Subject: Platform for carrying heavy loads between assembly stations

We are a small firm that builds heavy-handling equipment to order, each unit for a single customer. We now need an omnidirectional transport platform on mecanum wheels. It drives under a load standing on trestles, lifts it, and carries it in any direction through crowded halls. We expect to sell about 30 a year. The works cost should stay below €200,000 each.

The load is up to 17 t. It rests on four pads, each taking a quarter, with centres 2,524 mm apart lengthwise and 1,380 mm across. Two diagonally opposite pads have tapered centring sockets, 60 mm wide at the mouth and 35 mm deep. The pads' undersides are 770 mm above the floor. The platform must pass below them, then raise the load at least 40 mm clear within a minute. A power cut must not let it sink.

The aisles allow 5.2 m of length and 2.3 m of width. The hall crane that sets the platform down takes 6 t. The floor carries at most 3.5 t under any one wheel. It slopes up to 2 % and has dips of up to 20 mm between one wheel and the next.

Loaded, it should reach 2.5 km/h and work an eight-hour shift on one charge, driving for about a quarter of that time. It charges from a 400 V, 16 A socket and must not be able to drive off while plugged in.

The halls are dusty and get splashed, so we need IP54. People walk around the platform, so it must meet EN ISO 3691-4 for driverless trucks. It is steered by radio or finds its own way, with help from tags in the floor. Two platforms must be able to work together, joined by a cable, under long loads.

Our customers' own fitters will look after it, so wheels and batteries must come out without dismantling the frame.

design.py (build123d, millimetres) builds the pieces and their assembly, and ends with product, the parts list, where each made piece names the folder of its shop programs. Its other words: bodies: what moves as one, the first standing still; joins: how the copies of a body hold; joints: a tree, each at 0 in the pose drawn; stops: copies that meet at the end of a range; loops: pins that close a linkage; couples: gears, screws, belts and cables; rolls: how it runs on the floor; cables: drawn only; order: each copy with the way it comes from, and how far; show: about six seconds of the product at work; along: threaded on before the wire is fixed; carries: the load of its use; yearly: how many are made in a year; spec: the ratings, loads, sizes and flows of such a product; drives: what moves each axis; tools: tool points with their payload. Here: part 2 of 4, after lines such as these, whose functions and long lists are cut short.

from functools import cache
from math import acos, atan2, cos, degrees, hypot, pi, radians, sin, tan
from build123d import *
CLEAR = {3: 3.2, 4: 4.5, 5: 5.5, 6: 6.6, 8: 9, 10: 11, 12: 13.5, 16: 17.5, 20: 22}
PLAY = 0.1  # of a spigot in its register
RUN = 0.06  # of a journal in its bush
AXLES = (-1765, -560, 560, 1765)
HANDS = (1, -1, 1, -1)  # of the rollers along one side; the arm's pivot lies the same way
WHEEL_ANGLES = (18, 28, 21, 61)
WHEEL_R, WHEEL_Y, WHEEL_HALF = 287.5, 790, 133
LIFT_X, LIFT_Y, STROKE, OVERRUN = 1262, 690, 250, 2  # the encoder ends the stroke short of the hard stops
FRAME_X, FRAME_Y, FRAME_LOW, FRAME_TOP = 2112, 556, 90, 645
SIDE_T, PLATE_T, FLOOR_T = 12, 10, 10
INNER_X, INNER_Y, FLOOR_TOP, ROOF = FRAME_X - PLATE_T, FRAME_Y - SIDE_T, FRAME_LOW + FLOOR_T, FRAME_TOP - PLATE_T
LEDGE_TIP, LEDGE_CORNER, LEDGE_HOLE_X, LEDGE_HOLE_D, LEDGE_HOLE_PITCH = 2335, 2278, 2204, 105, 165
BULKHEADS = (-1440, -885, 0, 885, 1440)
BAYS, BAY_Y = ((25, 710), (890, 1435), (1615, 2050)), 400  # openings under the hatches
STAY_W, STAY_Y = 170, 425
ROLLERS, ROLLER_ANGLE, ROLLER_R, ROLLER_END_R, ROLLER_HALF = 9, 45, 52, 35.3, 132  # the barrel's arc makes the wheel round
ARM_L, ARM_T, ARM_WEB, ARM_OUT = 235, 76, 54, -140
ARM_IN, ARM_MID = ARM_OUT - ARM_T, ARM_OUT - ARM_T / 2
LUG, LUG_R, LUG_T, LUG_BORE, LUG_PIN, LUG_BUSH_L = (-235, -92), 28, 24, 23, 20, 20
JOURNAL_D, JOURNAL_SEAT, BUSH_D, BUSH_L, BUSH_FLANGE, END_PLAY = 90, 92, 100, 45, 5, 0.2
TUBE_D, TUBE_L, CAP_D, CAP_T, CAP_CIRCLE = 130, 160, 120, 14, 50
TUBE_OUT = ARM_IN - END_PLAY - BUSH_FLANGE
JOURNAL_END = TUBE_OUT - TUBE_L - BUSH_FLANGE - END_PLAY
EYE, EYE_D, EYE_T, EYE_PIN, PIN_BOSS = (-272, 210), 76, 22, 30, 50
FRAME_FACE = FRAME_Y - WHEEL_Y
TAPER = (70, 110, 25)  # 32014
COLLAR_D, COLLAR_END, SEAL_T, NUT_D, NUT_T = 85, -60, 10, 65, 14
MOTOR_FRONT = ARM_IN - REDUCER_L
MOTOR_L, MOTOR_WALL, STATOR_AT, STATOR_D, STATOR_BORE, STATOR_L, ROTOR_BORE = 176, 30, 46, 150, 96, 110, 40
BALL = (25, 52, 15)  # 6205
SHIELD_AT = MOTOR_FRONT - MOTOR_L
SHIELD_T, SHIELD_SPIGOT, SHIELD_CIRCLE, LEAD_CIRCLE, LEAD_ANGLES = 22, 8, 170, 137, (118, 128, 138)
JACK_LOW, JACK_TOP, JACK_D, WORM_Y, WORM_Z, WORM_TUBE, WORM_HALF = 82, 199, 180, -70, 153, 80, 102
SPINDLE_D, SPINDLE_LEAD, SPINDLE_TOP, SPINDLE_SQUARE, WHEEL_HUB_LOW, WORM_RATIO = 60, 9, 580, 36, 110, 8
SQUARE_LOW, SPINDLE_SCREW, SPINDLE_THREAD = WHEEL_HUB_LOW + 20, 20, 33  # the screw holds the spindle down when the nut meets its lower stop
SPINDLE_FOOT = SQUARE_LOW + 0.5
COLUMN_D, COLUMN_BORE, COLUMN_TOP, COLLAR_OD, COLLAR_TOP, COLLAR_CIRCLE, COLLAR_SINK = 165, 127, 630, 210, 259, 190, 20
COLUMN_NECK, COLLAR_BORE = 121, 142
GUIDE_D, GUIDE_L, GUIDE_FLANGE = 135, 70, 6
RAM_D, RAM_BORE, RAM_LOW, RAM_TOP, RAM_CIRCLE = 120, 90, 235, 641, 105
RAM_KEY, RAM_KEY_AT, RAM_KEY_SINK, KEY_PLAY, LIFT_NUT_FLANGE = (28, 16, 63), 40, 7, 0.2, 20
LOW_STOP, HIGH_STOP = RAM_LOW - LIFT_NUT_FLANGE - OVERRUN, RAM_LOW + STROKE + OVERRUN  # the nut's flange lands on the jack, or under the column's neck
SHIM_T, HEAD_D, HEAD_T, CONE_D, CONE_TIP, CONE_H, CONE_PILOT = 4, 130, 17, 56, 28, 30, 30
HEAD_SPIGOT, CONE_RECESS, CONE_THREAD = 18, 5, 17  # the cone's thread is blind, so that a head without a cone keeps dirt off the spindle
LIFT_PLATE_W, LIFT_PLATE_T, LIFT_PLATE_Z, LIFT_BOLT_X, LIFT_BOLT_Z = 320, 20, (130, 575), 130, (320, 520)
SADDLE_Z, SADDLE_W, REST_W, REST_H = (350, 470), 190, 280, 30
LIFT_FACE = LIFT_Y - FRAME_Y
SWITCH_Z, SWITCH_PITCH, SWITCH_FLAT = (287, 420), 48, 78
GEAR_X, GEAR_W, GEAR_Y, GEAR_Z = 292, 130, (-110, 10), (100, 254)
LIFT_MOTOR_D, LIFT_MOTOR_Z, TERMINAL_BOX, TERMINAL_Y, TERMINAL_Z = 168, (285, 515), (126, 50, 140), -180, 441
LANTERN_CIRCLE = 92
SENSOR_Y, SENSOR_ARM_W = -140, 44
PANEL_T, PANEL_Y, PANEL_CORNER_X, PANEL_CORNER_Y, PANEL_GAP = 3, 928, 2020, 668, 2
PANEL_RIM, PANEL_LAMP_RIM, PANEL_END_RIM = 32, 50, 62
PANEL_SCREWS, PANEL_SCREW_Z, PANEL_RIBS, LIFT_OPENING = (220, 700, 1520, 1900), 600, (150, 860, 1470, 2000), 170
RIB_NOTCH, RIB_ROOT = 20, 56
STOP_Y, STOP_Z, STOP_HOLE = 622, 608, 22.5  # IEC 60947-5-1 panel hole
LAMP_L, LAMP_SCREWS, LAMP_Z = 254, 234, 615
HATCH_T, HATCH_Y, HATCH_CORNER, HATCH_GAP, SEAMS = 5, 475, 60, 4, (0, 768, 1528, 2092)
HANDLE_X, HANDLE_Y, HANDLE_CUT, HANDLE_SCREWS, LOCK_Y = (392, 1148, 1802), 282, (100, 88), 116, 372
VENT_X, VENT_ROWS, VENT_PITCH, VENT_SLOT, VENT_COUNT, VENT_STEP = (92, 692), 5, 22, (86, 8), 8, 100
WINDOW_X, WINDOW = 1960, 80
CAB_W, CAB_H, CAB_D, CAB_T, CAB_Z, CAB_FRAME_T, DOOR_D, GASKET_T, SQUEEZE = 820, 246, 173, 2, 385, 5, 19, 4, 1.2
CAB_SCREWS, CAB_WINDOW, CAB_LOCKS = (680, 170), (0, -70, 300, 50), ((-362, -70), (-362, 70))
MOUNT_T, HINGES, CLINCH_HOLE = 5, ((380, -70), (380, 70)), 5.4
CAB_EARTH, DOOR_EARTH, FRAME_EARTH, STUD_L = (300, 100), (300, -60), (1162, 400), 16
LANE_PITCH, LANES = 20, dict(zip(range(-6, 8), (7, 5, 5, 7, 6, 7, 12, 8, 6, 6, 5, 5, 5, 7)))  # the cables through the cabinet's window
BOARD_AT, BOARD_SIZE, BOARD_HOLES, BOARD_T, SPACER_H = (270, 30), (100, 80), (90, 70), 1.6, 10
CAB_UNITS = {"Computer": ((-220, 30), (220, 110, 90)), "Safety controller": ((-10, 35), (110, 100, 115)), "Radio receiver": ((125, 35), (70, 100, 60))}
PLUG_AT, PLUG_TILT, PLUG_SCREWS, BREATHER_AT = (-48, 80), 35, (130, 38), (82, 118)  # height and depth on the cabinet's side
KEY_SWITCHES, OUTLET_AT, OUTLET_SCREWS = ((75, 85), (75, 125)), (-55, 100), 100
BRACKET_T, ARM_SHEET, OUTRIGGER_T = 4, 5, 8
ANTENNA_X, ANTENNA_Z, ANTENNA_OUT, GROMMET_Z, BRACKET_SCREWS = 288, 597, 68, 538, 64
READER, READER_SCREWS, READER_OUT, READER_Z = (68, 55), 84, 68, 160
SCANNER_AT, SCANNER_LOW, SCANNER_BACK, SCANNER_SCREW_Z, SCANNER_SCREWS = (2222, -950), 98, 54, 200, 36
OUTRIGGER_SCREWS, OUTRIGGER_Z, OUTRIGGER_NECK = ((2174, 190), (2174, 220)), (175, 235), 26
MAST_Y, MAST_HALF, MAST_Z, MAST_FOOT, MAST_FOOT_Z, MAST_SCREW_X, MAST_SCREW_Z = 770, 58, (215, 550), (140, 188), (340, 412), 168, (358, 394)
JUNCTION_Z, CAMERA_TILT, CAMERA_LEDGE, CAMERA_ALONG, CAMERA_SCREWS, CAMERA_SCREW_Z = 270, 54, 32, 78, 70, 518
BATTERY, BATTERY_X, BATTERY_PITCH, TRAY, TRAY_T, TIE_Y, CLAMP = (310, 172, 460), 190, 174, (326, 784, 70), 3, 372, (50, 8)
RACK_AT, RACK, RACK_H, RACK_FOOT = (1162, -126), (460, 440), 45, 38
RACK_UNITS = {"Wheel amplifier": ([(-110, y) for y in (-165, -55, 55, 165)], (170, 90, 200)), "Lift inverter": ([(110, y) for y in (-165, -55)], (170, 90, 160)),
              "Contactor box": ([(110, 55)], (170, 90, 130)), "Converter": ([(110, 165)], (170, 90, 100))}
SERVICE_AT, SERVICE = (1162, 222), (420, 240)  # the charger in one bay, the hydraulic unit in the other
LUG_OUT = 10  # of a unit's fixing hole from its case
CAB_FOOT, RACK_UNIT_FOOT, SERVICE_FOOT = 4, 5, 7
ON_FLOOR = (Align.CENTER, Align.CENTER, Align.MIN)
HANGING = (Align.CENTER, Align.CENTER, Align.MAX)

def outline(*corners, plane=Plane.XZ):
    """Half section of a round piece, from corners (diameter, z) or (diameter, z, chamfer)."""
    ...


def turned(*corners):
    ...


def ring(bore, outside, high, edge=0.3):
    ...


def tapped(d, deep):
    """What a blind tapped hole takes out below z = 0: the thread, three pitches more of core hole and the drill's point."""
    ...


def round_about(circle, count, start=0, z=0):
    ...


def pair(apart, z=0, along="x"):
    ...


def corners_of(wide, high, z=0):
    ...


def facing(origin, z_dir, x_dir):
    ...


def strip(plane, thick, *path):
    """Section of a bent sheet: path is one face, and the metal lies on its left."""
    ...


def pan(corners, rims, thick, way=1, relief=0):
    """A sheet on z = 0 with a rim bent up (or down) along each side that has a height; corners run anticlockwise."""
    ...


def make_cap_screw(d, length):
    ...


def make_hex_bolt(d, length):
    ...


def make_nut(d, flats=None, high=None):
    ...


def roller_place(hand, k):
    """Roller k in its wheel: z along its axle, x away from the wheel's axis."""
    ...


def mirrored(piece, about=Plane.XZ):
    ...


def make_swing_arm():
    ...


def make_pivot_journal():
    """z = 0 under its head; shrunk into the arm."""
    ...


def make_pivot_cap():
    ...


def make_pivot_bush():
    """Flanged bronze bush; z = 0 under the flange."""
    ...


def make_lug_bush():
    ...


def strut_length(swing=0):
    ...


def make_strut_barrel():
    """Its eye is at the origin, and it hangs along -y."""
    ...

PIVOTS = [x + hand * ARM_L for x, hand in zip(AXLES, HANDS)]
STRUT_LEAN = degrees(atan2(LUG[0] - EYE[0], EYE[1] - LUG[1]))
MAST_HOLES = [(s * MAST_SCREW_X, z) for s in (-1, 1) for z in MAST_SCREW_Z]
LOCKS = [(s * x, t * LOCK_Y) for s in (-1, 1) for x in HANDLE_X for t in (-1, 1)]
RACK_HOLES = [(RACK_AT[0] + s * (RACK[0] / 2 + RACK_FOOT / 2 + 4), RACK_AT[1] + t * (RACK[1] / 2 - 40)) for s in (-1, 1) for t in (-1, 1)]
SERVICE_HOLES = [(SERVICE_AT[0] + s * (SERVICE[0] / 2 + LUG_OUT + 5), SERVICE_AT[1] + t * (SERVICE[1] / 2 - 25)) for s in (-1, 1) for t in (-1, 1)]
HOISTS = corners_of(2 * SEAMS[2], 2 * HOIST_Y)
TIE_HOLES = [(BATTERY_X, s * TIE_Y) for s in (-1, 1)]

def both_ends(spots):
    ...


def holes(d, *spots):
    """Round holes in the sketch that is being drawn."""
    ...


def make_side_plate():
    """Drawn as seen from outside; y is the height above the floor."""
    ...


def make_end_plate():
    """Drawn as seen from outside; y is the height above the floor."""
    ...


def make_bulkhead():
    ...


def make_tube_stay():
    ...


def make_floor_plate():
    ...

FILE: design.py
def make_top_plate():
    with BuildPart() as part:
        with BuildSketch():
            Rectangle(2 * INNER_X, 2 * INNER_Y)
            for low, high in BAYS:
                with Locations(*both_ends([((low + high) / 2, 0)])):
                    RectangleRounded(high - low, 2 * BAY_Y, 15, mode=Mode.SUBTRACT)
            with Locations(*[(x, y * BAY_Y / LOCK_Y) for x, y in LOCKS]):  # ears for the hatch locks
                SlotCenterToCenter(2 * (BAY_Y - LOCK_Y), 44, rotation=90)
            holes(10, *LOCKS)
            holes(26, *HOISTS)  # over the M24 nuts for hoist rings
        extrude(amount=PLATE_T)
    return part.part


def make_ledge():
    """x runs out from the end plate."""
    tip, corner = LEDGE_TIP - FRAME_X, LEDGE_CORNER - FRAME_X
    with BuildPart() as part:
        with BuildSketch() as section:
            with BuildLine():
                Polyline((corner, INNER_Y), (0, INNER_Y), (0, -INNER_Y), (corner, -INNER_Y))
                ThreePointArc((corner, -INNER_Y), (tip, 0), (corner, INNER_Y))
            make_face()
            fillet(section.vertices().group_by(Axis.X)[-1], 40)
            holes(LEDGE_HOLE_D, *[(LEDGE_HOLE_X - FRAME_X, k * LEDGE_HOLE_PITCH) for k in range(-2, 3)])
        extrude(amount=FLOOR_T)
    return part.part


def make_lift_rest():
    """The lift's plate stands on it, so that its bolts carry no shear"""
    with BuildPart() as part:
        with BuildSketch():
            RectangleRounded(REST_W, REST_H, 3, align=(Align.CENTER, Align.MAX))
        extrude(amount=LIFT_PLATE_T)
    return part.part


def make_reader_shelf():
    """x runs in from the end plate"""
    reach = INNER_X - WINDOW_X
    with BuildPart() as part:
        with BuildSketch() as section:
            Rectangle(reach + 40, READER_SCREWS + 26, align=(Align.MIN, Align.CENTER))
            fillet(section.vertices().group_by(Axis.X)[-1], 10)
            holes(4, *[Pos(reach, 0) * at for at in pair(READER_SCREWS, along="y")])
        extrude(amount=FLOOR_T)
    return part.part


def pivot_tube(seat):
    """z = 0 at its outer end; one bore seats a flanged bush at each end."""
    edge = 0.5 + (BUSH_D - seat) / 2
    return turned((seat, 0, edge), (TUBE_D, 0, 1), (TUBE_D, -TUBE_L, 1), (seat, -TUBE_L, edge))


def make_pivot_tube():
    return pivot_tube(BUSH_D)


def make_strut_pin():
    """z = 0 on the frame's side."""
    shoulder = ARM_MID - EYE_T / 2 - 0.2 - FRAME_FACE
    end, d = shoulder + EYE_T + 0.4, EYE_PIN - RUN
    with BuildPart() as part:
        revolve(outline((0, -SIDE_T - 8), (PIN_BOSS, -SIDE_T - 8, 1), (PIN_BOSS, shoulder - 6), (PIN_BOSS - 12, shoulder), (d, shoulder), (d, end, 1), (0, end)), Axis.Z)
        with Locations((0, 0, end)):
            add(tapped(12, 25), mode=Mode.SUBTRACT)
    return part.part


# ================================================================ lift
KEYWAY_TO = RAM_D / 2 - RAM_KEY_SINK + RAM_KEY[1] + 0.5


def collar_holes(z=0):
    return round_about(COLLAR_CIRCLE, 6, z=z)


def ram_holes(z=0):
    return round_about(RAM_CIRCLE, 4, 45, z)


def guide_holes(z=0):
    return round_about((COLUMN_D + GUIDE_D) / 2, 3, 90, z)


def on_column(z, out):
    """A place on the column's front."""
    return Pos(0, -out, z) * Rot(90, 0, 0)


def make_jack():
    """Worm gear screw jack; its foot is not used here."""
    with BuildPart() as part:
        with Locations((0, -8, JACK_LOW)):
            Box(200, 232, 16, align=ON_FLOOR)
        revolve(outline((0, JACK_LOW + 8), (JACK_D - 16, JACK_LOW + 8), (JACK_D, JACK_TOP - 30), (COLLAR_OD, JACK_TOP - 22), (COLLAR_OD, JACK_TOP), (COLLAR_BORE - PLAY, JACK_TOP),
                        (COLLAR_BORE - PLAY, LOW_STOP, 1), (0, LOW_STOP)), Axis.Z)
        with Locations(Pos(0, WORM_Y, WORM_Z) * Rot(0, 90, 0)):
            add(turned((0, -WORM_HALF), (WORM_TUBE + 26, -WORM_HALF, 2), (WORM_TUBE + 26, 16 - WORM_HALF), (WORM_TUBE, 20 - WORM_HALF), (WORM_TUBE, WORM_HALF - 20),
                       (WORM_TUBE + 26, WORM_HALF - 16), (WORM_TUBE + 26, WORM_HALF, 2), (0, WORM_HALF)))
        with BuildSketch(Plane.YZ):
            Polygon((-122, JACK_LOW + 16), (-60, JACK_LOW + 16), (-60, WORM_Z + 10), (-112, WORM_Z + 10), align=None)
        extrude(amount=7, both=True)
        revolve(outline((0, JACK_LOW), (70, JACK_LOW), (70, WORM_Z - 20), (110, WORM_Z - 20), (110, WORM_Z + 20), (70, WORM_Z + 20), (70, LOW_STOP), (0, LOW_STOP)), Axis.Z, mode=Mode.SUBTRACT)
        with Locations((0, 0, JACK_TOP)):
            add(ring(COLLAR_BORE + 2, COLLAR_OD + 4, 10), mode=Mode.SUBTRACT)
        with Locations(Pos(0, WORM_Y, WORM_Z) * Rot(0, 90, 0)):
            Cylinder(15, 2 * WORM_HALF - 30, mode=Mode.SUBTRACT)
            Hole(12.05)
            with Locations(*round_about(LANTERN_CIRCLE, 4, 45, WORM_HALF), *round_about(LANTERN_CIRCLE, 4, 45, -WORM_HALF)):
                Hole(8 / 2, 15)
        with Locations(*collar_holes(JACK_TOP)):
            Hole(10 / 2, 19)
    return part.part


def make_jack_wheel():
    """The worm wheel with its hollow hub, which takes the spindle's square."""
    bore = SPINDLE_SCREW + 1
    with BuildPart() as part:
        revolve(outline((bore, WHEEL_HUB_LOW), (69.9, WHEEL_HUB_LOW), (69.9, WORM_Z - 19.9), (109.8, WORM_Z - 19.9), (109.8, WORM_Z + 19.9), (69.9, WORM_Z + 19.9), (69.9, JACK_TOP + 8), (bore, JACK_TOP + 8)), Axis.Z)
        with Locations((0, 0, SQUARE_LOW)):
            Box(SPINDLE_SQUARE + 0.1, SPINDLE_SQUARE + 0.1, JACK_TOP, align=ON_FLOOR, mode=Mode.SUBTRACT)
    return part.part


def make_spindle():
    """Tr 60 x 9; its shoulder stands on the worm wheel."""
    with BuildPart() as part:
        revolve(outline((0, JACK_TOP + 8), (SPINDLE_D, JACK_TOP + 8), (SPINDLE_D, SPINDLE_TOP, 3), (0, SPINDLE_TOP)), Axis.Z)
        with Locations((0, 0, SPINDLE_FOOT)):
            Box(SPINDLE_SQUARE, SPINDLE_SQUARE, JACK_TOP + 8 - SPINDLE_FOOT, align=ON_FLOOR)
            Hole(SPINDLE_SCREW / 2, SPINDLE_THREAD)
    return part.part


def make_jack_worm():
    """Along z; a key stands on each end."""
    end, worm = WORM_HALF + 36, WORM_HALF - 15.1
    with BuildPart() as part:
        revolve(outline((0, -end), (24, -end, 1), (24, -worm), (29.8, -worm), (29.8, worm), (24, worm), (24, end, 1), (0, end)), Axis.Z)
        with Locations(*[(11, 0, s * (end - 16)) for s in (-1, 1)]):
            Box(8, 8, 26)
    return part.part


def make_spindle_nut():
    """Bronze; z = 0 under the ram. Its flange runs in the column."""
    with BuildPart() as part:
        revolve(outline((SPINDLE_D + 0.1, -LIFT_NUT_FLANGE), (COLUMN_BORE - 0.3, -LIFT_NUT_FLANGE, 1), (COLUMN_BORE - 0.3, 0, 0.4), (RAM_BORE - PLAY, 0), (RAM_BORE - PLAY, 80, 1), (SPINDLE_D + 0.1, 80)), Axis.Z)
        with Locations(*[at * Rot(180, 0, 0) for at in ram_holes(-LIFT_NUT_FLANGE)]):
            CounterBoreHole(CLEAR[8] / 2, 7, 9, LIFT_NUT_FLANGE + 0.01)
    return part.part


def make_column_collar():
    """z = 0 on the jack. The column stands in its recess."""
    high = COLLAR_TOP - JACK_TOP
    with BuildPart() as part:
        revolve(outline((COLLAR_BORE, 0, 1), (COLLAR_OD, 0, 1), (COLLAR_OD, high, 1), (COLUMN_D + 0.3, high), (COLUMN_D + 0.3, high - COLLAR_SINK), (COLLAR_BORE, high - COLLAR_SINK)), Axis.Z)
        with Locations(*collar_holes()):
            Hole(CLEAR[10] / 2)
    return part.part


def make_column():
    """z is the height above the floor. A keyway runs through it, and its neck is the upper stop."""
    low, seat = COLLAR_TOP - COLLAR_SINK, COLUMN_TOP - GUIDE_L - 1
    with BuildPart() as part:
        revolve(outline((COLUMN_BORE, low, 1), (COLUMN_D, low, 1), (COLUMN_D, COLUMN_TOP, 1), (GUIDE_D, COLUMN_TOP, 1), (GUIDE_D, seat), (COLUMN_NECK, seat), (COLUMN_NECK, HIGH_STOP),
                        (COLUMN_BORE, HIGH_STOP)), Axis.Z)
        Box(KEYWAY_TO, RAM_KEY[0] + KEY_PLAY, COLUMN_TOP, align=(Align.MIN, Align.CENTER, Align.MIN), mode=Mode.SUBTRACT)
        with Locations(*guide_holes(COLUMN_TOP)):
            add(tapped(5, 12), mode=Mode.SUBTRACT)
        for z in SWITCH_Z:
            with Locations(on_column(z, SWITCH_FLAT)):
                Box(COLUMN_D, 24, 10, align=ON_FLOOR, mode=Mode.SUBTRACT)
                Hole(12.5 / 2, 20)
                with Locations(*pair(SWITCH_PITCH - 12)):
                    add(tapped(5, 9), mode=Mode.SUBTRACT)
    return part.part


def make_guide_bush():
    """z = 0 under its flange; a groove holds the wiper."""
    bore = RAM_D + 0.1
    with BuildPart() as part:
        revolve(outline((bore, -GUIDE_L, 1), (GUIDE_D - RUN, -GUIDE_L, 1), (GUIDE_D - RUN, 0), (COLUMN_D - 1, 0), (COLUMN_D - 1, GUIDE_FLANGE, 0.5), (RAM_D + 8, GUIDE_FLANGE), (RAM_D + 8, 1), (bore, 1)), Axis.Z)
        with Locations(*guide_holes()):
            Hole(CLEAR[5] / 2)
    return part.part


def make_wiper():
    return turned((RAM_D, 0), (RAM_D + 8, 0), (RAM_D + 8, 5), (RAM_D + 3, 5), (RAM_D, 7))


def make_ram():
    """z = 0 on the nut. A key takes the spindle's torque."""
    long = RAM_TOP - RAM_LOW
    with BuildPart() as part:
        revolve(outline((RAM_BORE, 0, 1), (RAM_D, 0, 1), (RAM_D, long, 1), (RAM_BORE, long, 1)), Axis.Z)
        with Locations(*ram_holes(long), *[at * Rot(180, 0, 0) for at in ram_holes()]):
            add(tapped(8, 18), mode=Mode.SUBTRACT)
        add(make_ram_key(), mode=Mode.SUBTRACT)
    return part.part


def make_ram_key():
    wide, high, long = RAM_KEY
    with BuildPart() as part:
        with BuildSketch(Plane.YZ.offset(RAM_D / 2 - RAM_KEY_SINK)):
            with Locations((0, RAM_KEY_AT)):
                SlotOverall(long, wide, rotation=90)
        extrude(amount=high)
    return part.part


def make_lift_head():
    with BuildPart() as part:
        revolve(outline((0, -HEAD_SPIGOT), (RAM_BORE - PLAY, -HEAD_SPIGOT, 1), (RAM_BORE - PLAY, 0), (HEAD_D, 0, 0.5), (HEAD_D, HEAD_T, 1.5), (0, HEAD_T)), Axis.Z)
        with Locations(*ram_holes(HEAD_T)):
            CounterBoreHole(CLEAR[8] / 2, 7.5, 9)
        with Locations((0, 0, HEAD_T)):
            Hole(CONE_PILOT / 2, CONE_RECESS)
        with Locations((0, 0, HEAD_T - CONE_RECESS)):
            add(tapped(12, CONE_THREAD), mode=Mode.SUBTRACT)
    return part.part


def make_centring_cone():
    with BuildPart() as part:
        revolve(outline((CLEAR[12], -4), (CONE_PILOT - 2 * PLAY, -4, 0.5), (CONE_PILOT - 2 * PLAY, 0), (CONE_D, 0), (CONE_D, 3), (CONE_TIP, CONE_H, 1), (20, CONE_H), (20, CONE_H - 14), (CLEAR[12], CONE_H - 14)), Axis.Z)
    return part.part


def shim(tongue):
    with BuildPart() as part:
        with BuildSketch():
            Circle(HEAD_D / 2)
            if tongue:
                with Locations((0, SENSOR_Y / 2 - 25)):
                    RectangleRounded(SENSOR_ARM_W, 10 - SENSOR_Y, 6)
                holes(4, *[Pos(0, SENSOR_Y) * at for at in pair(24)])
                holes(14, (0, SENSOR_Y + 42))
            holes(RAM_BORE + 0.5, (0, 0))
            with PolarLocations(RAM_CIRCLE / 2 - 6, 4, 45):
                SlotCenterToCenter(12, CLEAR[8], mode=Mode.SUBTRACT)
        extrude(amount=SHIM_T)
    return part.part


def make_head_shim():
    return shim(False)


def make_sensor_arm():
    return shim(True)


def make_load_sensor():
    with BuildPart() as part:
        Box(40, 54, 13, align=ON_FLOOR)
        chamfer(part.edges().group_by(Axis.Z)[-1], 1.5)
        with Locations(*pair(24, 13)):
            CounterBoreHole(CLEAR[4] / 2, 4, 5)
    return part.part


def make_lift_plate():
    """Drawn as seen from outside; y is the height above the floor."""
    low, high = LIFT_PLATE_Z
    with BuildPart() as part:
        with BuildSketch():
            with Locations((0, (low + high) / 2)):
                RectangleRounded(LIFT_PLATE_W, high - low, 10)
            holes(CLEAR[16], *[(s * LIFT_BOLT_X, z) for s in (-1, 1) for z in LIFT_BOLT_Z])
        extrude(amount=LIFT_PLATE_T)
    return part.part


def make_column_saddle():
    """The column's axis is at the origin; notches let a key reach the collar's screws."""
    back = LIFT_FACE - LIFT_PLATE_T
    with BuildPart() as part:
        with BuildSketch():
            Polygon((-SADDLE_W / 2, 22), (SADDLE_W / 2, 22), (SADDLE_W / 2 + 8, back), (-SADDLE_W / 2 - 8, back), align=None)
            holes(COLUMN_D + 0.2, (0, 0))
            with PolarLocations(COLLAR_CIRCLE / 2 - 10, 2, 60, 120):
                SlotCenterToCenter(20, 20, mode=Mode.SUBTRACT)
        extrude(amount=LIFT_PLATE_T)
    return part.part


def make_column_switch():
    """Proximity switch M12 in its flange; z = 0 on the column. It senses the ram and its nut, and marks the creep zone before an end of the stroke."""
    with BuildPart() as part:
        with BuildSketch():
            SlotOverall(SWITCH_PITCH + 4, 20)
            holes(CLEAR[5], *pair(SWITCH_PITCH - 12))
        extrude(amount=5)
        revolve(outline((0, -13.5), (12, -13.5), (12, 5), (17, 5), (17, 14, 2), (0, 14)), Axis.Z)
    return part.part


@cache
def make_lift_motor_right():
    """Bevel gear motor with lantern, brake, encoder and terminal box, on the jack's +x side."""
    mid, (low, high) = sum(GEAR_Y) / 2, LIFT_MOTOR_Z
    with BuildPart() as part:
        with Locations((GEAR_X, mid, GEAR_Z[0])):
            Box(GEAR_W, GEAR_Y[1] - GEAR_Y[0], GEAR_Z[1] - GEAR_Z[0], align=ON_FLOOR)
        chamfer(part.edges().filter_by(Axis.Y), 12)
        with Locations(Pos(WORM_HALF, WORM_Y, WORM_Z) * Rot(0, 90, 0)):
            add(turned((0, 0), (106, 0, 1), (106, 10), (74, 10), (74, 112), (96, 112), (96, 130), (0, 130)))
            Cylinder(22, 150, align=ON_FLOOR, mode=Mode.SUBTRACT)
            with Locations(*round_about(LANTERN_CIRCLE, 4, 45)):
                Hole(CLEAR[8] / 2, 11)
        with BuildSketch(Plane.XY.offset(low + 22)):  # cooling ribs
            with Locations((GEAR_X, mid)):
                with PolarLocations(0, 10):
                    Rectangle(LIFT_MOTOR_D, 5)
        extrude(amount=high - low - 72)
        with Locations((GEAR_X, mid)):
            add(turned((0, GEAR_Z[1]), (116, GEAR_Z[1]), (116, low - 12), (158, low - 12, 2), (158, low + 22), (142, low + 22), (142, high - 50), (LIFT_MOTOR_D - 4, high - 50), (LIFT_MOTOR_D - 4, high, 10),
                       (76, high), (76, high + 80, 4), (0, high + 80)))
        with Locations((GEAR_X, TERMINAL_Y + 40, TERMINAL_Z)):
            Box(70, 50, 70)
        with BuildSketch(Plane.XZ.offset(-TERMINAL_Y)):
            with Locations((GEAR_X, TERMINAL_Z)):
                RectangleRounded(TERMINAL_BOX[0], TERMINAL_BOX[2], 8)
        extrude(amount=TERMINAL_BOX[1] / 2, both=True)
        with Locations(*[Pos(GEAR_X - TERMINAL_BOX[0] / 2, TERMINAL_Y, TERMINAL_Z + k * 32) * Rot(0, -90, 0) for k in (-1, 0, 1)],
                       *[Pos(GEAR_X + s * 18, TERMINAL_Y, TERMINAL_Z - TERMINAL_BOX[2] / 2) * Rot(180, 0, 0) for s in (-1, 1)]):
            add(turned((0, 0), (20, 0), (20, 12), (15, 12), (15, 26, 2), (0, 26)))
        with Locations(*[Pos(GEAR_X, TERMINAL_Y - TERMINAL_BOX[1] / 2, TERMINAL_Z) * Rot(90, 0, 0) * at for at in corners_of(TERMINAL_BOX[0] - 20, TERMINAL_BOX[2] - 20)]):
            Hole(4.5, 3)  # the lid's screws
    return part.part


def make_lift_motor_left():
    return mirrored(make_lift_motor_right(), Plane.YZ)


def make_lift_motor_shaft():
    """The gear motor's output with its coupling; z = 0 on the jack."""
    with BuildPart() as part:
        revolve(outline((24.05, 2, 0.5), (43.9, 2), (43.9, 149.9), (0, 149.9), (0, 38), (24.05, 38)), Axis.Z)
        Box(15.3, 8.05, 38, align=(Align.MIN, Align.CENTER, Align.MIN), mode=Mode.SUBTRACT)
    return part.part


# ================================================================ deck
PANEL_CORNERS = [(PANEL_GAP, -FRAME_Y), (PANEL_GAP, -PANEL_Y), (PANEL_CORNER_X, -PANEL_Y), (FRAME_X, -PANEL_CORNER_Y), (FRAME_X, -FRAME_Y)]


def lamp_place(way):
    """The middle of a panel's slanted rim; z points out."""
    a, b = (Vector(way * x, y, LAMP_Z) for x, y in PANEL_CORNERS[2:4])
    along = (b - a).normalized() * way
    return facing((a + b) / 2, (along.Y, -along.X, 0), along)


def stop_place(way):
    return facing((way * FRAME_X, -STOP_Y, STOP_Z), (way, 0, 0), (0, way, 0))


def side_panel(way):
    """The panel over the wheels toward +x or -x; z = 0 is its top."""
    corners, rims = [(way * x, y) for x, y in PANEL_CORNERS], [0, PANEL_RIM, PANEL_LAMP_RIM, PANEL_END_RIM, PANEL_END_RIM]
    if way < 0:
        corners, rims = corners[::-1], rims[-2::-1] + rims[-1:]
    down = Pos(0, 0, -FRAME_TOP)
    with BuildPart() as part:
        add(pan(corners, rims, PANEL_T, -1, 1))
        with BuildSketch():
            with Locations((way * LIFT_X, -LIFT_Y)):
                Circle(LIFT_OPENING / 2)
                if way > 0:  # room for the load sensor
                    with Locations((0, SENSOR_Y / 2 - 25)):
                        RectangleRounded(SENSOR_ARM_W + 20, 30 - SENSOR_Y, 12)
        extrude(amount=-PANEL_T, mode=Mode.SUBTRACT)
        with Locations(*[down * Pos(way * x, -FRAME_Y, PANEL_SCREW_Z) * Rot(90, 0, 0) for x in PANEL_SCREWS]):
            Hole(CLEAR[8] / 2, 2 * PANEL_T)
        with Locations(*[(way * x, -FRAME_Y, -RIB_NOTCH) for x in PANEL_RIBS]):  # the inner rim straddles the ribs
            Box(PLATE_T + 4, 4 * PANEL_T, PANEL_END_RIM, align=HANGING, mode=Mode.SUBTRACT)
        with Locations(down * stop_place(way)):
            Hole(STOP_HOLE / 2, 2 * PANEL_T)
        with Locations(down * lamp_place(way)):
            Hole(8 / 2 + 0.5, 2 * PANEL_T)
            with Locations(*pair(LAMP_SCREWS)):
                Hole(3 / 2, 2 * PANEL_T)
    return part.part


def make_side_panel_right():
    return side_panel(1)


def make_side_panel_left():
    return side_panel(-1)


def make_panel_rib():
    """Welded to the frame; the side panel lies on it. x runs out from the frame, y = 0 under the panel"""
    long, corner, low = PANEL_Y - FRAME_Y - 2 * PANEL_T, 8, -RIB_NOTCH - RIB_ROOT
    with BuildPart() as part:
        with BuildSketch():
            Polygon((RIB_NOTCH, 0), (corner, -RIB_NOTCH), (0, -RIB_NOTCH), (0, low), (60, low), (long, 2 * PANEL_T - PANEL_RIM), (long, -corner), (long - corner, 0), align=None)
        extrude(amount=PLATE_T / 2, both=True)
    return part.part


def hatch(k):
    """Hatch k from the middle; x as on the deck."""
    low, high = SEAMS[k] + HATCH_GAP / 2, SEAMS[k + 1] - HATCH_GAP / 2
    with BuildPart() as part:
        with BuildSketch() as section:
            with Locations(((low + high) / 2, 0)):
                Rectangle(high - low, 2 * HATCH_Y)
            chamfer(section.vertices(), HATCH_CORNER)
            fillet(section.vertices(), 10)
            for s in (-1, 1):
                with Locations((HANDLE_X[k], s * HANDLE_Y)):
                    RectangleRounded(*HANDLE_CUT, 8, mode=Mode.SUBTRACT)
                holes(4, *[Pos(HANDLE_X[k], s * HANDLE_Y) * at for at in pair(HANDLE_SCREWS)])
                holes(CLEAR[10], (HANDLE_X[k], s * LOCK_Y))
            if k == 0:
                with Locations(*[(x, 0) for x in VENT_X]):
                    with GridLocations(VENT_PITCH, VENT_STEP, VENT_ROWS, VENT_COUNT):
                        SlotOverall(*VENT_SLOT, rotation=90, mode=Mode.SUBTRACT)
            if k == 2:
                with Locations((WINDOW_X, 0)):
                    RectangleRounded(WINDOW, WINDOW, 6, mode=Mode.SUBTRACT)
        extrude(amount=HATCH_T)
    return part.part


def make_battery_hatch():
    return hatch(0)


def make_middle_hatch():
    return hatch(1)


def make_end_hatch():
    return hatch(2)


def make_handle():
    """Recessed handle with its bail folded down; z = 0 on the hatch."""
    wide, high = HANDLE_CUT
    with BuildPart() as part:
        with BuildSketch():
            RectangleRounded(HANDLE_SCREWS + 16, high + 20, 8)
            holes(CLEAR[4], *pair(HANDLE_SCREWS))
        extrude(amount=1.5)
        with BuildSketch():
            RectangleRounded(wide - 2, high - 2, 8)
        extrude(amount=-20)
        with BuildSketch(Plane.XY.offset(1.5)):
            RectangleRounded(wide - 6, high - 6, 6)
        extrude(amount=-20, mode=Mode.SUBTRACT)
        with Locations(Pos(0, -14, -6) * Rot(0, 90, 0)):
            Cylinder(7, wide - 22)
        with Locations(*[(s * (wide / 2 - 14), 12, -9) for s in (-1, 1)]):
            Box(6, 58, 7)
    return part.part


def lock(d, long, head):
    """Captive panel lock, turned by a key in its slot."""
    with BuildPart() as part:
        revolve(outline((0, -long), (d, -long, 0.6), (d, 0), (head, 0), (head, 2), (head - 8, 7), (0, 7)), Axis.Z)
        with Locations((0, 0, 7)):
            Box(head / 2, 4, 8, mode=Mode.SUBTRACT)
    return part.part


def make_hatch_lock():
    return lock(10, 20, 32)


def make_door_lock():
    return lock(5, 30, 28)


def make_lamp():
    with BuildPart() as part:
        with BuildSketch():
            SlotOverall(LAMP_L, 28)
            holes(CLEAR[3], *pair(LAMP_SCREWS))
        extrude(amount=5)
    return part.part


def make_lamp_lens():
    with BuildPart() as part:
        Box(LAMP_SCREWS - 20, 22, 8, align=ON_FLOOR)
        fillet(part.edges().group_by(Axis.Z)[-1], 4)
    return part.part


def make_stop_body():
    """z = 0 on the panel; the contact blocks lie behind it."""
    return turned((0, -44), (20, -44), (20, -14), (22, -14, 0.6), (22, 0), (38, 0), (38, 3), (24, 9), (14, 9), (14, 2), (0, 2))


def make_stop_button():
    return turned((0, 6), (13.9, 6), (13.9, 12), (30, 14), (32, 22), (24, 27), (0, 28))


# ================================================================ cabinet: z runs out from the end plate
def rectangle(wide, high):
    return [(-wide / 2, -high / 2), (wide / 2, -high / 2), (wide / 2, high / 2), (-wide / 2, high / 2)]


def on_side(way, high, deep):
    """A place on the cabinet's +x or -x side."""
    return facing((way * CAB_W / 2, high, deep), (way, 0, 0), (0, 0, -way))


PLUG_PLACE = on_side(1, *PLUG_AT) * Rot(0, 0, 90 - PLUG_TILT)
OUTLET_PLACE = on_side(-1, *OUTLET_AT) * Rot(0, 0, 90)
PLUG_HOLES = [PLUG_PLACE * at for at in corners_of(*PLUG_SCREWS)] + [OUTLET_PLACE * at for at in pair(OUTLET_SCREWS)]
DOOR_BACK = CAB_D + CAB_FRAME_T + GASKET_T - SQUEEZE


def make_cabinet():
    """The corner seams of the cabinet and its door are welded shut; drawn as folded"""
    with BuildPart() as part:
        add(pan(rectangle(CAB_W, CAB_H), [CAB_D] * 4, CAB_T))
        with BuildSketch():
            with Locations(CAB_WINDOW[:2]):
                SlotOverall(*CAB_WINDOW[2:])
            with Locations(*corners_of(*CAB_SCREWS)):
                Circle(CLEAR[8] / 2)
        extrude(amount=CAB_T, mode=Mode.SUBTRACT)
        for d, places in ((CLINCH_HOLE, PLUG_HOLES), (36, [PLUG_PLACE, OUTLET_PLACE]), (STOP_HOLE, [on_side(1, *BREATHER_AT)] + [on_side(-1, *at) for at in KEY_SWITCHES])):
            with Locations(*places):
                Hole(d / 2, 2 * CAB_T)
    return part.part


def make_cabinet_frame():
    """Welded on the cabinet's rim; the door seals on it"""
    with BuildPart() as part:
        with BuildSketch():
            RectangleRounded(CAB_W, CAB_H, 4)
            RectangleRounded(CAB_W - 30, CAB_H - 30, 6, mode=Mode.SUBTRACT)
            with Locations(*[(x - 18, y - 12 * (y > 0) + 12 * (y < 0)) for x, y in CAB_LOCKS]):
                RectangleRounded(56, 44, 8)
            with Locations(*[(x + 4, y) for x, y in HINGES]):
                RectangleRounded(40, 56, 8)
            holes(5, *CAB_LOCKS)
        extrude(amount=CAB_FRAME_T)
    return part.part


def make_door_gasket():
    with BuildPart() as part:
        with BuildSketch():
            RectangleRounded(CAB_W, CAB_H, 4)
            RectangleRounded(CAB_W - 20, CAB_H - 20, 4, mode=Mode.SUBTRACT)
        extrude(amount=GASKET_T)
    return part.part


def make_door():
    """z = 0 is its front."""
    with BuildPart() as part:
        add(pan(rectangle(CAB_W, CAB_H), [DOOR_D] * 4, CAB_T, -1))
        with Locations(*CAB_LOCKS):
            Hole(CLEAR[5] / 2)
    return part.part


def make_hinge():
    """Concealed hinge with a pull-out pin; z = 0 on the cabinet's frame"""
    high = DOOR_BACK + DOOR_D - CAB_T - CAB_D - CAB_FRAME_T
    with BuildPart() as part:
        with Locations((0, 0, 0), (0, 0, high - 3)):
            Box(24, 44, 3, align=ON_FLOOR)
        Box(6, 30, high, align=ON_FLOOR)
        with Locations((4, 0, high / 2)):
            Cylinder(5, 44, rotation=(90, 0, 0))
    return part.part


def make_clinch_nut():
    return turned((4, -0.9), (CLINCH_HOLE, -0.9), (CLINCH_HOLE, 0), (7.9, 0), (7.9, 2), (4, 2))


def make_earth_stud():
    """Weld stud with its lug, washers and nut."""
    return turned((0, 0), (14, 0), (14, 4), (11, 4), (11, 11), (6, 11), (6, STUD_L, 0.6), (0, STUD_L))


def make_cable_entry():
    """Seals the window through end plate, cabinet and mounting plate; z = 0 on the end plate"""
    (wide, high), front = CAB_WINDOW[2:], CAB_T + MOUNT_T
    with BuildPart() as part:
        for low, top, lip in ((-PLATE_T - 2, -PLATE_T, 4), (-PLATE_T, front, 0), (front, front + 2, 4)):
            with BuildSketch(Plane.XY.offset(low)):
                SlotOverall(wide + lip, high + lip)
            extrude(amount=top - low)
        for lane, d in LANES.items():
            with Locations((LANE_PITCH * lane, 0)):
                Hole(d / 2)
    return part.part


def unit_holes(size, z=0, along="x"):
    return pair(size[along == "y"] + 2 * LUG_OUT, z, along)


def cab_unit_holes(name, z=0):
    at, size = CAB_UNITS[name]
    return [Pos(*at) * hole for hole in unit_holes(size, z)]


def board_holes(z=0):
    return [Pos(*BOARD_AT) * at for at in corners_of(*BOARD_HOLES, z)]


def make_mounting_plate():
    with BuildPart() as part:
        with BuildSketch():
            RectangleRounded(CAB_W - 44, CAB_H - 40, 6)
            with Locations(CAB_WINDOW[:2]):
                SlotOverall(*CAB_WINDOW[2:], mode=Mode.SUBTRACT)
            holes(CLEAR[8], *corners_of(*CAB_SCREWS))
            holes(4, *[at for name in CAB_UNITS for at in cab_unit_holes(name)])
            holes(3, *board_holes())
        extrude(amount=MOUNT_T)
    return part.part


def electric_unit(size, screw, foot):
    """A bought case with a fixing lug at each end, cooling ribs on its back and a row of plugs on top."""
    long, wide, high = size
    with BuildPart() as part:
        with BuildSketch():
            RectangleRounded(long + 4 * LUG_OUT - 4, min(wide, 40), 3)
            holes(CLEAR[screw], *unit_holes(size))
        extrude(amount=foot)
        Box(long, wide, high - 10, align=ON_FLOOR)
        with Locations((0, wide / 2, 8)):
            with GridLocations(long / 5, 0, 4, 1):
                Box(long / 10, 24, high, align=ON_FLOOR, mode=Mode.SUBTRACT)
        with Locations((0, -wide / 6, high - 10)):
            with GridLocations(long / 3.5, 0, 3, 1):
                Box(long / 4.5, 22, 10, align=ON_FLOOR)
    return part.part


def make_cab_unit(name):
    return electric_unit(CAB_UNITS[name][1], 4, CAB_FOOT)


def make_rack_unit(name):
    return electric_unit(RACK_UNITS[name][1], 5, RACK_UNIT_FOOT)


def make_board():
    with BuildPart() as part:
        with BuildSketch():
            RectangleRounded(*BOARD_SIZE, 3)
            holes(CLEAR[3], *corners_of(*BOARD_HOLES))
        extrude(amount=BOARD_T)
    return part.part


def make_spacer():
    with BuildPart() as part:
        with BuildSketch():
            RegularPolygon(2.75, 6, major_radius=False)
        extrude(amount=SPACER_H)
        Cylinder(1.5, 3, align=HANGING)
        with Locations((0, 0, SPACER_H)):
            Hole(1.5, 7)
    return part.part


def make_heavy_plug():
    """Rectangular connector, size 24 B, with its hood, levers and gland."""
    with BuildPart() as part:
        with BuildSketch():
            RectangleRounded(PLUG_SCREWS[0] + 12, PLUG_SCREWS[1] + 10, 4)
            holes(CLEAR[4], *corners_of(*PLUG_SCREWS))
        extrude(amount=6)
        with BuildSketch():
            RectangleRounded(118, 44, 6)
        extrude(amount=70)
        fillet(part.edges().group_by(Axis.Z)[-1], 5)
        with Locations(*pair(76, 26)):
            Box(24, 54, 26)
        with Locations(Pos(-59, 0, 46) * Rot(0, -90, 0)):
            add(turned((0, 0), (30, 0), (30, 8), (26, 8), (26, 24, 4), (0, 24)))
    return part.part


def make_outlet():
    with BuildPart() as part:
        with BuildSketch():
            RectangleRounded(OUTLET_SCREWS + 14, 58, 5)
            holes(CLEAR[4], *pair(OUTLET_SCREWS))
        extrude(amount=6)
        Box(86, 56, 28, align=ON_FLOOR)
        fillet(part.edges().group_by(Axis.Z)[-1], 4)
    return part.part


def make_breather():
    return turned((0, -12), (22, -12, 0.6), (22, 0), (32, 0), (32, 8, 3), (0, 8))


def make_key_switch():
    with BuildPart() as part:
        revolve(outline((0, -40), (20, -40), (20, -14), (22, -14, 0.6), (22, 0), (30, 0), (30, 10, 2), (0, 10)), Axis.Z)
        Box(6, 24, 24, align=ON_FLOOR)
    return part.part


# ================================================================ sensors and their brackets
def make_reader():
    """Tag reader; z = 0 under its flange, and it reads along +z."""
    with BuildPart() as part:
        with BuildSketch():
            RectangleRounded(READER_SCREWS + 14, 30, 4)
            holes(CLEAR[4], *pair(READER_SCREWS))
        extrude(amount=6)
        Box(READER[0], READER[0], READER[1], align=ON_FLOOR)
        chamfer(part.edges().group_by(Axis.Z)[-1], 3)
        with Locations(Pos(READER[0] / 2, -20, 30) * Rot(0, 90, 0)):
            Cylinder(7, 22, align=ON_FLOOR)
    return part.part


def wall_angle(out, wide, way):
    """An angle on a wall at z = 0: its shelf lies on y = 0, and its leg runs up or down from there."""
    path = [(0, way * 34), (0, 0), (out + 24, 0)]
    with BuildPart() as part:
        extrude(strip(Plane.ZY, BRACKET_T, *path[::way]), amount=wide / 2, both=True)
        with Locations(*[(s * BRACKET_SCREWS / 2, way * 20) for s in (-1, 1)]):
            Hole(CLEAR[6] / 2)
    return part.part


def make_reader_bracket():
    with BuildPart() as part:
        add(wall_angle(READER_OUT, READER_SCREWS + 20, 1))
        with Locations(*[Pos(0, 0, READER_OUT) * at * Rot(90, 0, 0) for at in pair(READER_SCREWS)]):
            Hole(4 / 2)
    return part.part


def make_antenna_bracket():
    with BuildPart() as part:
        add(wall_angle(ANTENNA_OUT, BRACKET_SCREWS + 20, -1))
        with Locations(Pos(0, 0, ANTENNA_OUT) * Rot(90, 0, 0)):
            Hole(16.5 / 2)
    return part.part


def make_antenna():
    with BuildPart() as part:
        with BuildSketch(Plane.XZ):
            with BuildLine():
                Polyline((0, 46), (0, -22), (8, -22), (8, 0), (58, 0), (58, 5), (38, 10))
                ThreePointArc((38, 10), (27, 35), (0, 46))
            make_face()
        revolve(axis=Axis.Z)
    return part.part


def make_side_grommet(hole):
    """z = 0 on the frame's side"""
    return turned((hole - 10, -SIDE_T - 2), (hole + 4, -SIDE_T - 2), (hole + 4, -SIDE_T), (hole, -SIDE_T), (hole, 0), (hole + 4, 0), (hole + 4, 2), (hole - 10, 2))


def make_grommet():
    return turned((10, -PLATE_T - 2), (27, -PLATE_T - 2), (27, -PLATE_T), (22, -PLATE_T), (22, 0), (36, 0), (36, 3, 1), (10, 3))


SCANNER_PLACE = Pos(*SCANNER_AT) * Rot(0, 0, 45)  # it looks along its -y


def scanner_holes(y):
    return [Pos(s * SCANNER_SCREWS / 2, y, SCANNER_SCREW_Z) * Rot(-90, 0, 0) for s in (-1, 1)]


def scanner_plan():
    with BuildSketch() as section:
        with Locations((0, SCANNER_BACK)):
            Rectangle(102, 106, align=(Align.CENTER, Align.MAX))
        fillet(section.vertices().group_by(Axis.Y)[0], 32)
        fillet(section.vertices().group_by(Axis.Y)[-1], 6)
    return section.sketch


def make_scanner():
    """Safety laser scanner, upside down: body and optics cover. It scans 150 above the floor."""
    with BuildPart() as part:
        extrude(Pos(0, 0, 172) * scanner_plan(), amount=44)
        revolve(outline((0, 110), (94, 110, 3), (92, 128), (78, 164), (70, 172), (0, 172)), Axis.Z)
        with Locations(*scanner_holes(SCANNER_BACK)):
            Hole(6 / 2, 12)
    return part.part

def make_scanner_cap():
    """The scanner's housing with its system plug."""
    with BuildPart() as part:
        extrude(Pos(0, 0, 216) * scanner_plan(), amount=46)
        chamfer(part.edges().group_by(Axis.Z)[-1], 4)
        with Locations(Pos(0, SCANNER_BACK, 246) * Rot(-90, 0, 0)):
            Cylinder(9, 30, align=ON_FLOOR)
    return part.part


def make_scanner_guard():
    """An angle behind and under the scanner."""
    back = SCANNER_BACK + ARM_SHEET
    with BuildPart() as part:
        extrude(strip(Plane.YZ, ARM_SHEET, (-70, SCANNER_LOW), (back, SCANNER_LOW), (back, 230)), amount=60, both=True)
        with BuildSketch():
            Polygon((-42, 70), (-42, 34), (-58, 14), (-58, -64), (58, -64), (58, 14), (42, 34), (42, 70), align=None)
            fillet(vertices().group_by(Axis.Y)[0], 56)
        extrude(amount=240, mode=Mode.INTERSECT)
        with Locations(*scanner_holes(back)):
            Hole(CLEAR[6] / 2, 2 * ARM_SHEET)
    return part.part


def make_outrigger():
    """A tapered web with a foot on the frame and a tab behind the scanner; drawn in its place."""
    tab, web = ((SCANNER_PLACE * Pos(x, SCANNER_BACK + ARM_SHEET)).position for x in (-34, 52))
    low, high = OUTRIGGER_Z
    with BuildPart() as part:
        extrude(Pos(0, 0, low) * strip(Plane.XY, OUTRIGGER_T, (tab.X, tab.Y), (web.X, web.Y), (web.X, -FRAME_Y), (OUTRIGGER_SCREWS[0][0] - 20, -FRAME_Y)), amount=high - low)
        with BuildSketch(Plane.YZ.offset(FRAME_X)):
            Polygon((-FRAME_Y - 30, low), (web.Y + 60, high - OUTRIGGER_NECK), (web.Y + 30, SCANNER_SCREW_Z - 14), (tab.Y - 20, SCANNER_SCREW_Z - 14), (tab.Y - 20, low), align=None)
        extrude(amount=200, mode=Mode.SUBTRACT)
        with Locations(*[Pos(x, -FRAME_Y, z) * Rot(90, 0, 0) for x, z in OUTRIGGER_SCREWS]):
            Hole(CLEAR[10] / 2, 2 * OUTRIGGER_T)
        with Locations(*[SCANNER_PLACE * at for at in scanner_holes(SCANNER_BACK + ARM_SHEET)]):
            Hole(CLEAR[6] / 2, OUTRIGGER_T + 1)
    return part.part


def on_mast(x, z, out=0):
    return Pos(x, -MAST_Y - out, z) * Rot(90, 0, 0)


def make_sensor_mast():
    """An upright plate on two splayed legs, in the middle of each side; drawn in its place."""
    (near, far), (low, high) = MAST_FOOT, MAST_FOOT_Z
    half = [(MAST_HALF + 8, -MAST_Y), (near, -FRAME_Y - ARM_SHEET), (far, -FRAME_Y - ARM_SHEET)]
    with BuildPart() as part:
        extrude(Pos(0, 0, low) * strip(Plane.XY, ARM_SHEET, *[(-x, y) for x, y in half[::-1]], *half), amount=high - low)
        with BuildSketch(Plane.XZ.offset(MAST_Y)):
            with Locations((0, sum(MAST_Z) / 2)):
                RectangleRounded(2 * MAST_HALF - 16, MAST_Z[1] - MAST_Z[0], 6)
        extrude(amount=-ARM_SHEET)
        for d, places in ((CLEAR[8], [Pos(x, -FRAME_Y, z) * Rot(90, 0, 0) for x, z in MAST_HOLES]), (5, [on_mast(0, JUNCTION_Z + s * 42) for s in (-1, 1)]),
                          (CLEAR[4], [on_mast(s * BRACKET_SCREWS / 2, CAMERA_SCREW_Z) for s in (-1, 1)]), (22, [on_mast(0, 450)])):
            with Locations(*places):
                Hole(d / 2, 2 * ARM_SHEET)
    return part.part


CAMERA_PLACE = Pos(0, -MAST_Y - CAMERA_LEDGE, MAST_Z[1]) * Rot(CAMERA_TILT, 0, 0) * Pos(0, -CAMERA_ALONG, 0)


def make_camera_bracket():
    """Drawn in its place, on top of the mast."""
    tip, top = (CAMERA_PLACE * Pos(0, -16, 0)).position, MAST_Z[1]
    with BuildPart() as part:
        extrude(strip(Plane.YZ, BRACKET_T, (-MAST_Y, CAMERA_SCREW_Z - 12), (-MAST_Y, top), (-MAST_Y - CAMERA_LEDGE, top), (tip.Y, tip.Z)), amount=64, both=True)
        with Locations(*[on_mast(s * BRACKET_SCREWS / 2, CAMERA_SCREW_Z) for s in (-1, 1)]):
            Hole(4 / 2, 2 * BRACKET_T)
        with Locations(*[CAMERA_PLACE * at for at in pair(CAMERA_SCREWS)]):
            Hole(CLEAR[4] / 2, 2 * BRACKET_T)
    return part.part


def make_camera():
    with BuildPart() as part:
        Box(120, 66, 28, align=ON_FLOOR)
        fillet(part.edges().filter_by(Axis.Z), 5)
        with Locations((0, -38, 6)):
            Box(50, 16, 18, align=ON_FLOOR)
        with Locations(*pair(CAMERA_SCREWS)):
            Hole(4 / 2, 10)
    return part.part


def make_junction_box():
    with BuildPart() as part:
        with BuildSketch():
            RectangleRounded(30, 98, 4)
            holes(CLEAR[5], *pair(84, along="y"))
        extrude(amount=5)
        Box(92, 62, 26, align=ON_FLOOR)
        with GridLocations(30, 28, 3, 2):
            Cylinder(8, 36, align=ON_FLOOR)
    return part.part


# ================================================================ supply
def make_battery():
    long, wide, high = BATTERY
    with BuildPart() as part:
        Box(long, wide, high, align=ON_FLOOR)
        fillet(part.edges().filter_by(Axis.Z), 8)
        with Locations(*pair(long - 70, high)):
            Cylinder(13, 14, align=ON_FLOOR)  # poles
        with Locations(*pair(110, high)):
            Cylinder(17, 6, align=ON_FLOOR)  # filler caps
    return part.part


def make_battery_tray():
    with BuildPart() as part:
        add(pan(rectangle(*TRAY[:2]), [TRAY[2]] * 4, TRAY_T))
        with Locations(*pair(2 * TIE_Y, along="y")):
            Hole(CLEAR[10] / 2)
    return part.part


def make_battery_clamp():
    with BuildPart() as part:
        with BuildSketch():
            RectangleRounded(CLAMP[0], TRAY[1], 8)
            holes(CLEAR[10], *pair(2 * TIE_Y, along="y"))
        extrude(amount=CLAMP[1])
    return part.part


TIE_L = 500


def make_tie_rod():
    return turned((0, -TIE_L), (10, -TIE_L, 0.6), (10, 0, 0.6), (0, 0))


def rack_unit_places(name):
    return [Pos(*at, RACK_H) for at in RACK_UNITS[name][0]]


def rack_unit_holes(z=0):
    return [at * hole for name, (_, size) in RACK_UNITS.items() for at in rack_unit_places(name) for hole in unit_holes(size, z)]


def make_drive_rack():
    """A hat section; air passes under it."""
    wide, long = RACK
    half = [(wide / 2 + RACK_FOOT, ARM_SHEET), (wide / 2, ARM_SHEET), (wide / 2, RACK_H)]
    with BuildPart() as part:
        extrude(strip(Plane.XZ, ARM_SHEET, *half, *[(-x, z) for x, z in half[::-1]]), amount=long / 2, both=True)
        with Locations(*rack_unit_holes()):
            Hole(5 / 2)
        with Locations(*[(x - RACK_AT[0], y - RACK_AT[1]) for x, y in RACK_HOLES]):
            Hole(CLEAR[6] / 2)
    return part.part


def service_base():
    with BuildPart() as part:
        with BuildSketch():
            RectangleRounded(SERVICE[0] + 60, SERVICE[1], 6)
            holes(CLEAR[8], *[(x - SERVICE_AT[0], y - SERVICE_AT[1]) for x, y in SERVICE_HOLES])
        extrude(amount=SERVICE_FOOT)
    return part.part


def make_charger():
    with BuildPart() as part:
        add(service_base())
        Box(*SERVICE, 300, align=ON_FLOOR)
        with Locations((0, -SERVICE[1] / 2, 40)):
            with GridLocations(40, 0, 9, 1):
                Box(20, 30, 280, align=ON_FLOOR, mode=Mode.SUBTRACT)
    return part.part


def make_hydraulic_unit():
    """Tank and valve block, with a pump motor and one accumulator for each group of struts."""
    with BuildPart() as part:
        add(service_base())
        Box(*SERVICE, 130, align=ON_FLOOR)
        with Locations((60, 0, 130)):
            with GridLocations(130, 125, 2, 2):
                add(turned((0, 0), (40, 0), (40, 20), (110, 50), (110, 130), (50, 160), (0, 160)))
        with Locations((-140, 0, 130)):
            add(turned((0, 0), (120, 0), (120, 200, 10), (0, 200)))
    return part.part


# ================================================================ places
FLIP, UPRIGHT = Rot(180, 0, 0), Rot(90, 0, 0)
HALVES = (Rot(0, 0, 0), Rot(0, 0, 180))  # the vehicle is alike when turned half round
SIDES = [half * Pos(0, -FRAME_Y, 0) * UPRIGHT for half in HALVES]  # z points out of the frame's side
ENDS = [half * facing((-FRAME_X, 0, 0), (-1, 0, 0), (0, -1, 0)) for half in HALVES]  # z points out of its end
MODULES = [half * Pos(x, -WHEEL_Y, WHEEL_R) * UPRIGHT for half in HALVES for x in AXLES]
MODULE_HANDS = HANDS * 2
WHEELS = [module * Rot(0, 0, angle) for module, angle in zip(MODULES, WHEEL_ANGLES * 2)]
ROLLER_PLACES = [wheel * roller_place(hand, k) for wheel, hand in zip(WHEELS, MODULE_HANDS) for k in range(ROLLERS)]
CORNER_WHEELS, MIDDLE_WHEELS = (0, 3, 4, 7), (1, 2, 5, 6)
ARMS = [module * Pos(0, 0, ARM_MID) * Rot(0, 90 - 90 * hand, 0) for module, hand in zip(MODULES, MODULE_HANDS)]
JOURNALS = [module * Pos(hand * ARM_L, 0, 0) for module, hand in zip(MODULES, MODULE_HANDS)]
STRUTS = [module * Pos(hand * EYE[0], EYE[1], ARM_MID) * Rot(0, 0, hand * STRUT_LEAN) for module, hand in zip(MODULES, MODULE_HANDS)]
FORKS = [strut * Pos(0, -strut_length(), 0) for strut in STRUTS]
TAPERS = [Pos(0, 0, COLLAR_END - TAPER[2]), Pos(0, 0, ARM_OUT + TAPER[2]) * FLIP]
BALLS = [Pos(0, 0, MOTOR_FRONT - MOTOR_WALL), Pos(0, 0, SHIELD_AT + SHIELD_SPIGOT - BALL[2])]
LIFTS = [half * Pos(s * LIFT_X, -LIFT_Y, 0) for half in HALVES for s in (-1, 1)]
FLAT_LIFTS, CONE_LIFTS = LIFTS[0::2], LIFTS[1::2]
LANTERNS = [lift * Pos(s * WORM_HALF, WORM_Y, WORM_Z) * Rot(0, 90 * s, 0) * Rot(0, 0, 90 - 90 * s) for lift, s in zip(LIFTS, (1, -1, 1, -1))]
HEAD_Z = RAM_TOP + SHIM_T
PANELS = [(half, way) for half in HALVES for way in (-1, 1)]
STOPS = [half * stop_place(way) for half, way in PANELS]
LAMPS = [half * lamp_place(way) for half, way in PANELS]
HANDLES = [half * Pos(x, s * HANDLE_Y, FRAME_TOP + HATCH_T) * Rot(0, 0, 90 + 90 * s) for half in HALVES for x in HANDLE_X for s in (-1, 1)]
CABINETS = [end * Pos(0, CAB_Z, 0) for end in ENDS]
EARTH_STUDS = Pos(CAB_EARTH[0], CAB_T - CAB_H / 2, CAB_EARTH[1]) * Rot(-90, 0, 0), Pos(*DOOR_EARTH, DOOR_BACK + DOOR_D - CAB_T) * FLIP
MOUNTS = [cabinet * Pos(0, 0, CAB_T + MOUNT_T) for cabinet in CABINETS]
PANEL_FITTINGS = [cabinet * at for cabinet in CABINETS for at in [on_side(1, *BREATHER_AT)] + [on_side(-1, *spot) for spot in KEY_SWITCHES]]
READER_BRACKETS = [wall * Pos(0, READER_Z, 0) for wall in SIDES + ENDS]
SHELF_Z = FRAME_TOP - 6 - READER[1]
READERS = [at * Pos(0, 0, READER_OUT) * UPRIGHT for at in READER_BRACKETS] + [half * Pos(WINDOW_X, 0, SHELF_Z) * Rot(0, 0, 90) for half in HALVES]
ANTENNAS = [end * Pos(ANTENNA_X, ANTENNA_Z, ANTENNA_OUT) * Rot(-90, 0, 0) for end in ENDS]
TRAY_TOP = FLOOR_TOP + TRAY_T
BATTERIES = [half * Pos(BATTERY_X, (k - 1.5) * BATTERY_PITCH, TRAY_TOP) for half in HALVES for k in range(4)]
TIES = [half * Pos(*at) for half in HALVES for at in TIE_HOLES]
RACKS = [half * Pos(*RACK_AT, FLOOR_TOP) for half in HALVES]

# Every screw on a wheel, arm or lift is set with medium thread locker
CAP_SCREWS = {"Axle screw": (12, 40), "Wheel bolt": (16, 60), "Drive bolt": (12, 120), "Pivot cap screw": (12, 35), "Motor screw": (10, 45), "Shield screw": (8, 40), "Brake screw": (6, 65),
              "Encoder screw": (4, 12), "Hood screw": (6, 120), "Collar screw": (10, 75), "Nut screw": (8, 25), "Guide screw": (5, 16), "Head screw": (8, 25), "Cone screw": (12, 35),
              "Switch screw": (5, 12), "Sensor screw": (4, 12), "Lantern screw": (8, 22), "Panel screw": (8, 16), "Lamp screw": (3, 8), "Handle screw": (4, 6), "Cabinet screw": (8, 16),
              "Unit screw": (4, 8), "Board screw": (3, 6), "Plug screw": (4, 10), "Bracket screw": (6, 12), "Reader screw": (4, 10), "Outrigger screw": (10, 20),
              "Scanner screw": (6, 20), "Mast screw": (8, 16), "Junction screw": (5, 10), "Camera screw": (4, 10), "Rack screw": (6, 12), "Amplifier screw": (5, 10), "Service screw": (8, 16)}
HEX_BOLTS = {"Wheel screw": (20, 50), "Hub cap screw": (20, 90), "Strut screw": (12, 25), "Spindle screw": (SPINDLE_SCREW, 50), "Lift bolt": (16, 50)}


def screw(name):
    return make_cap_screw(*CAP_SCREWS[name]) if name in CAP_SCREWS else make_hex_bolt(*HEX_BOLTS[name])


def copies(piece, places, *within):
    """The piece at each of the places, or at each of the spots within each of them."""
    return [place * at * piece for place in places for at in within or [Pos()]]


def up(z):
    return Pos(0, 0, z)


def flipped(places):
    return [at * FLIP for at in places]


def spots(points, z=0):
    return [Pos(x, y, z) for x, y in points]


if __name__ == "__main__":
    assembly = Compound(children=[
        up(FRAME_LOW) * make_floor_plate(),  # Floor plate-1
        up(ROOF) * make_top_plate(),  # Top plate-1
        *copies(make_nut(24), HOISTS, up(ROOF) * FLIP),  # Hoist nut
        *copies(make_side_plate(), SIDES, up(-SIDE_T)),  # Side plate
        *copies(make_end_plate(), ENDS, up(-PLATE_T)),  # End plate
        *copies(make_bulkhead(), [facing((x, 0, 0), (1, 0, 0), (0, 1, 0)) for x in BULKHEADS]),  # Bulkhead
        *copies(make_tube_stay(), HALVES, *[Pos(x, PLATE_T / 2 - STAY_Y, 0) * UPRIGHT for x in PIVOTS]),  # Tube stay
        *copies(make_ledge(), HALVES, Pos(FRAME_X, 0, FRAME_LOW)),  # Ledge
        *copies(make_reader_shelf(), HALVES, Pos(INNER_X, 0, SHELF_Z - FLOOR_T) * Rot(0, 0, 180)),  # Reader shelf
        *copies(make_lift_rest(), SIDES, *[Pos(s * LIFT_X, LIFT_PLATE_Z[0]) for s in (-1, 1)]),  # Lift rest
        *copies(make_pivot_tube(), JOURNALS, up(TUBE_OUT)),  # Pivot tube
        *copies(make_strut_pin(), STRUTS, up(FRAME_FACE - ARM_MID)),  # Strut pin
        *copies(make_pivot_bush(), JOURNALS, up(TUBE_OUT), up(TUBE_OUT - TUBE_L) * FLIP),  # Pivot bush
        *copies(make_swing_arm(), ARMS),  # Swing arm
        *copies(make_lug_bush(), FORKS, up(-LUG_BUSH_L / 2)),  # Lug bush
        *copies(make_pivot_journal(), JOURNALS, up(ARM_OUT)),  # Pivot journal
        *copies(make_pivot_cap(), JOURNALS, up(JOURNAL_END) * FLIP),  # Pivot cap
        *copies(screw("Pivot cap screw"), JOURNALS, *flipped(round_about(CAP_CIRCLE, 3, z=JOURNAL_END - CAP_T))),  # Pivot cap screw
        *copies(make_strut_barrel(), STRUTS),  # Strut barrel
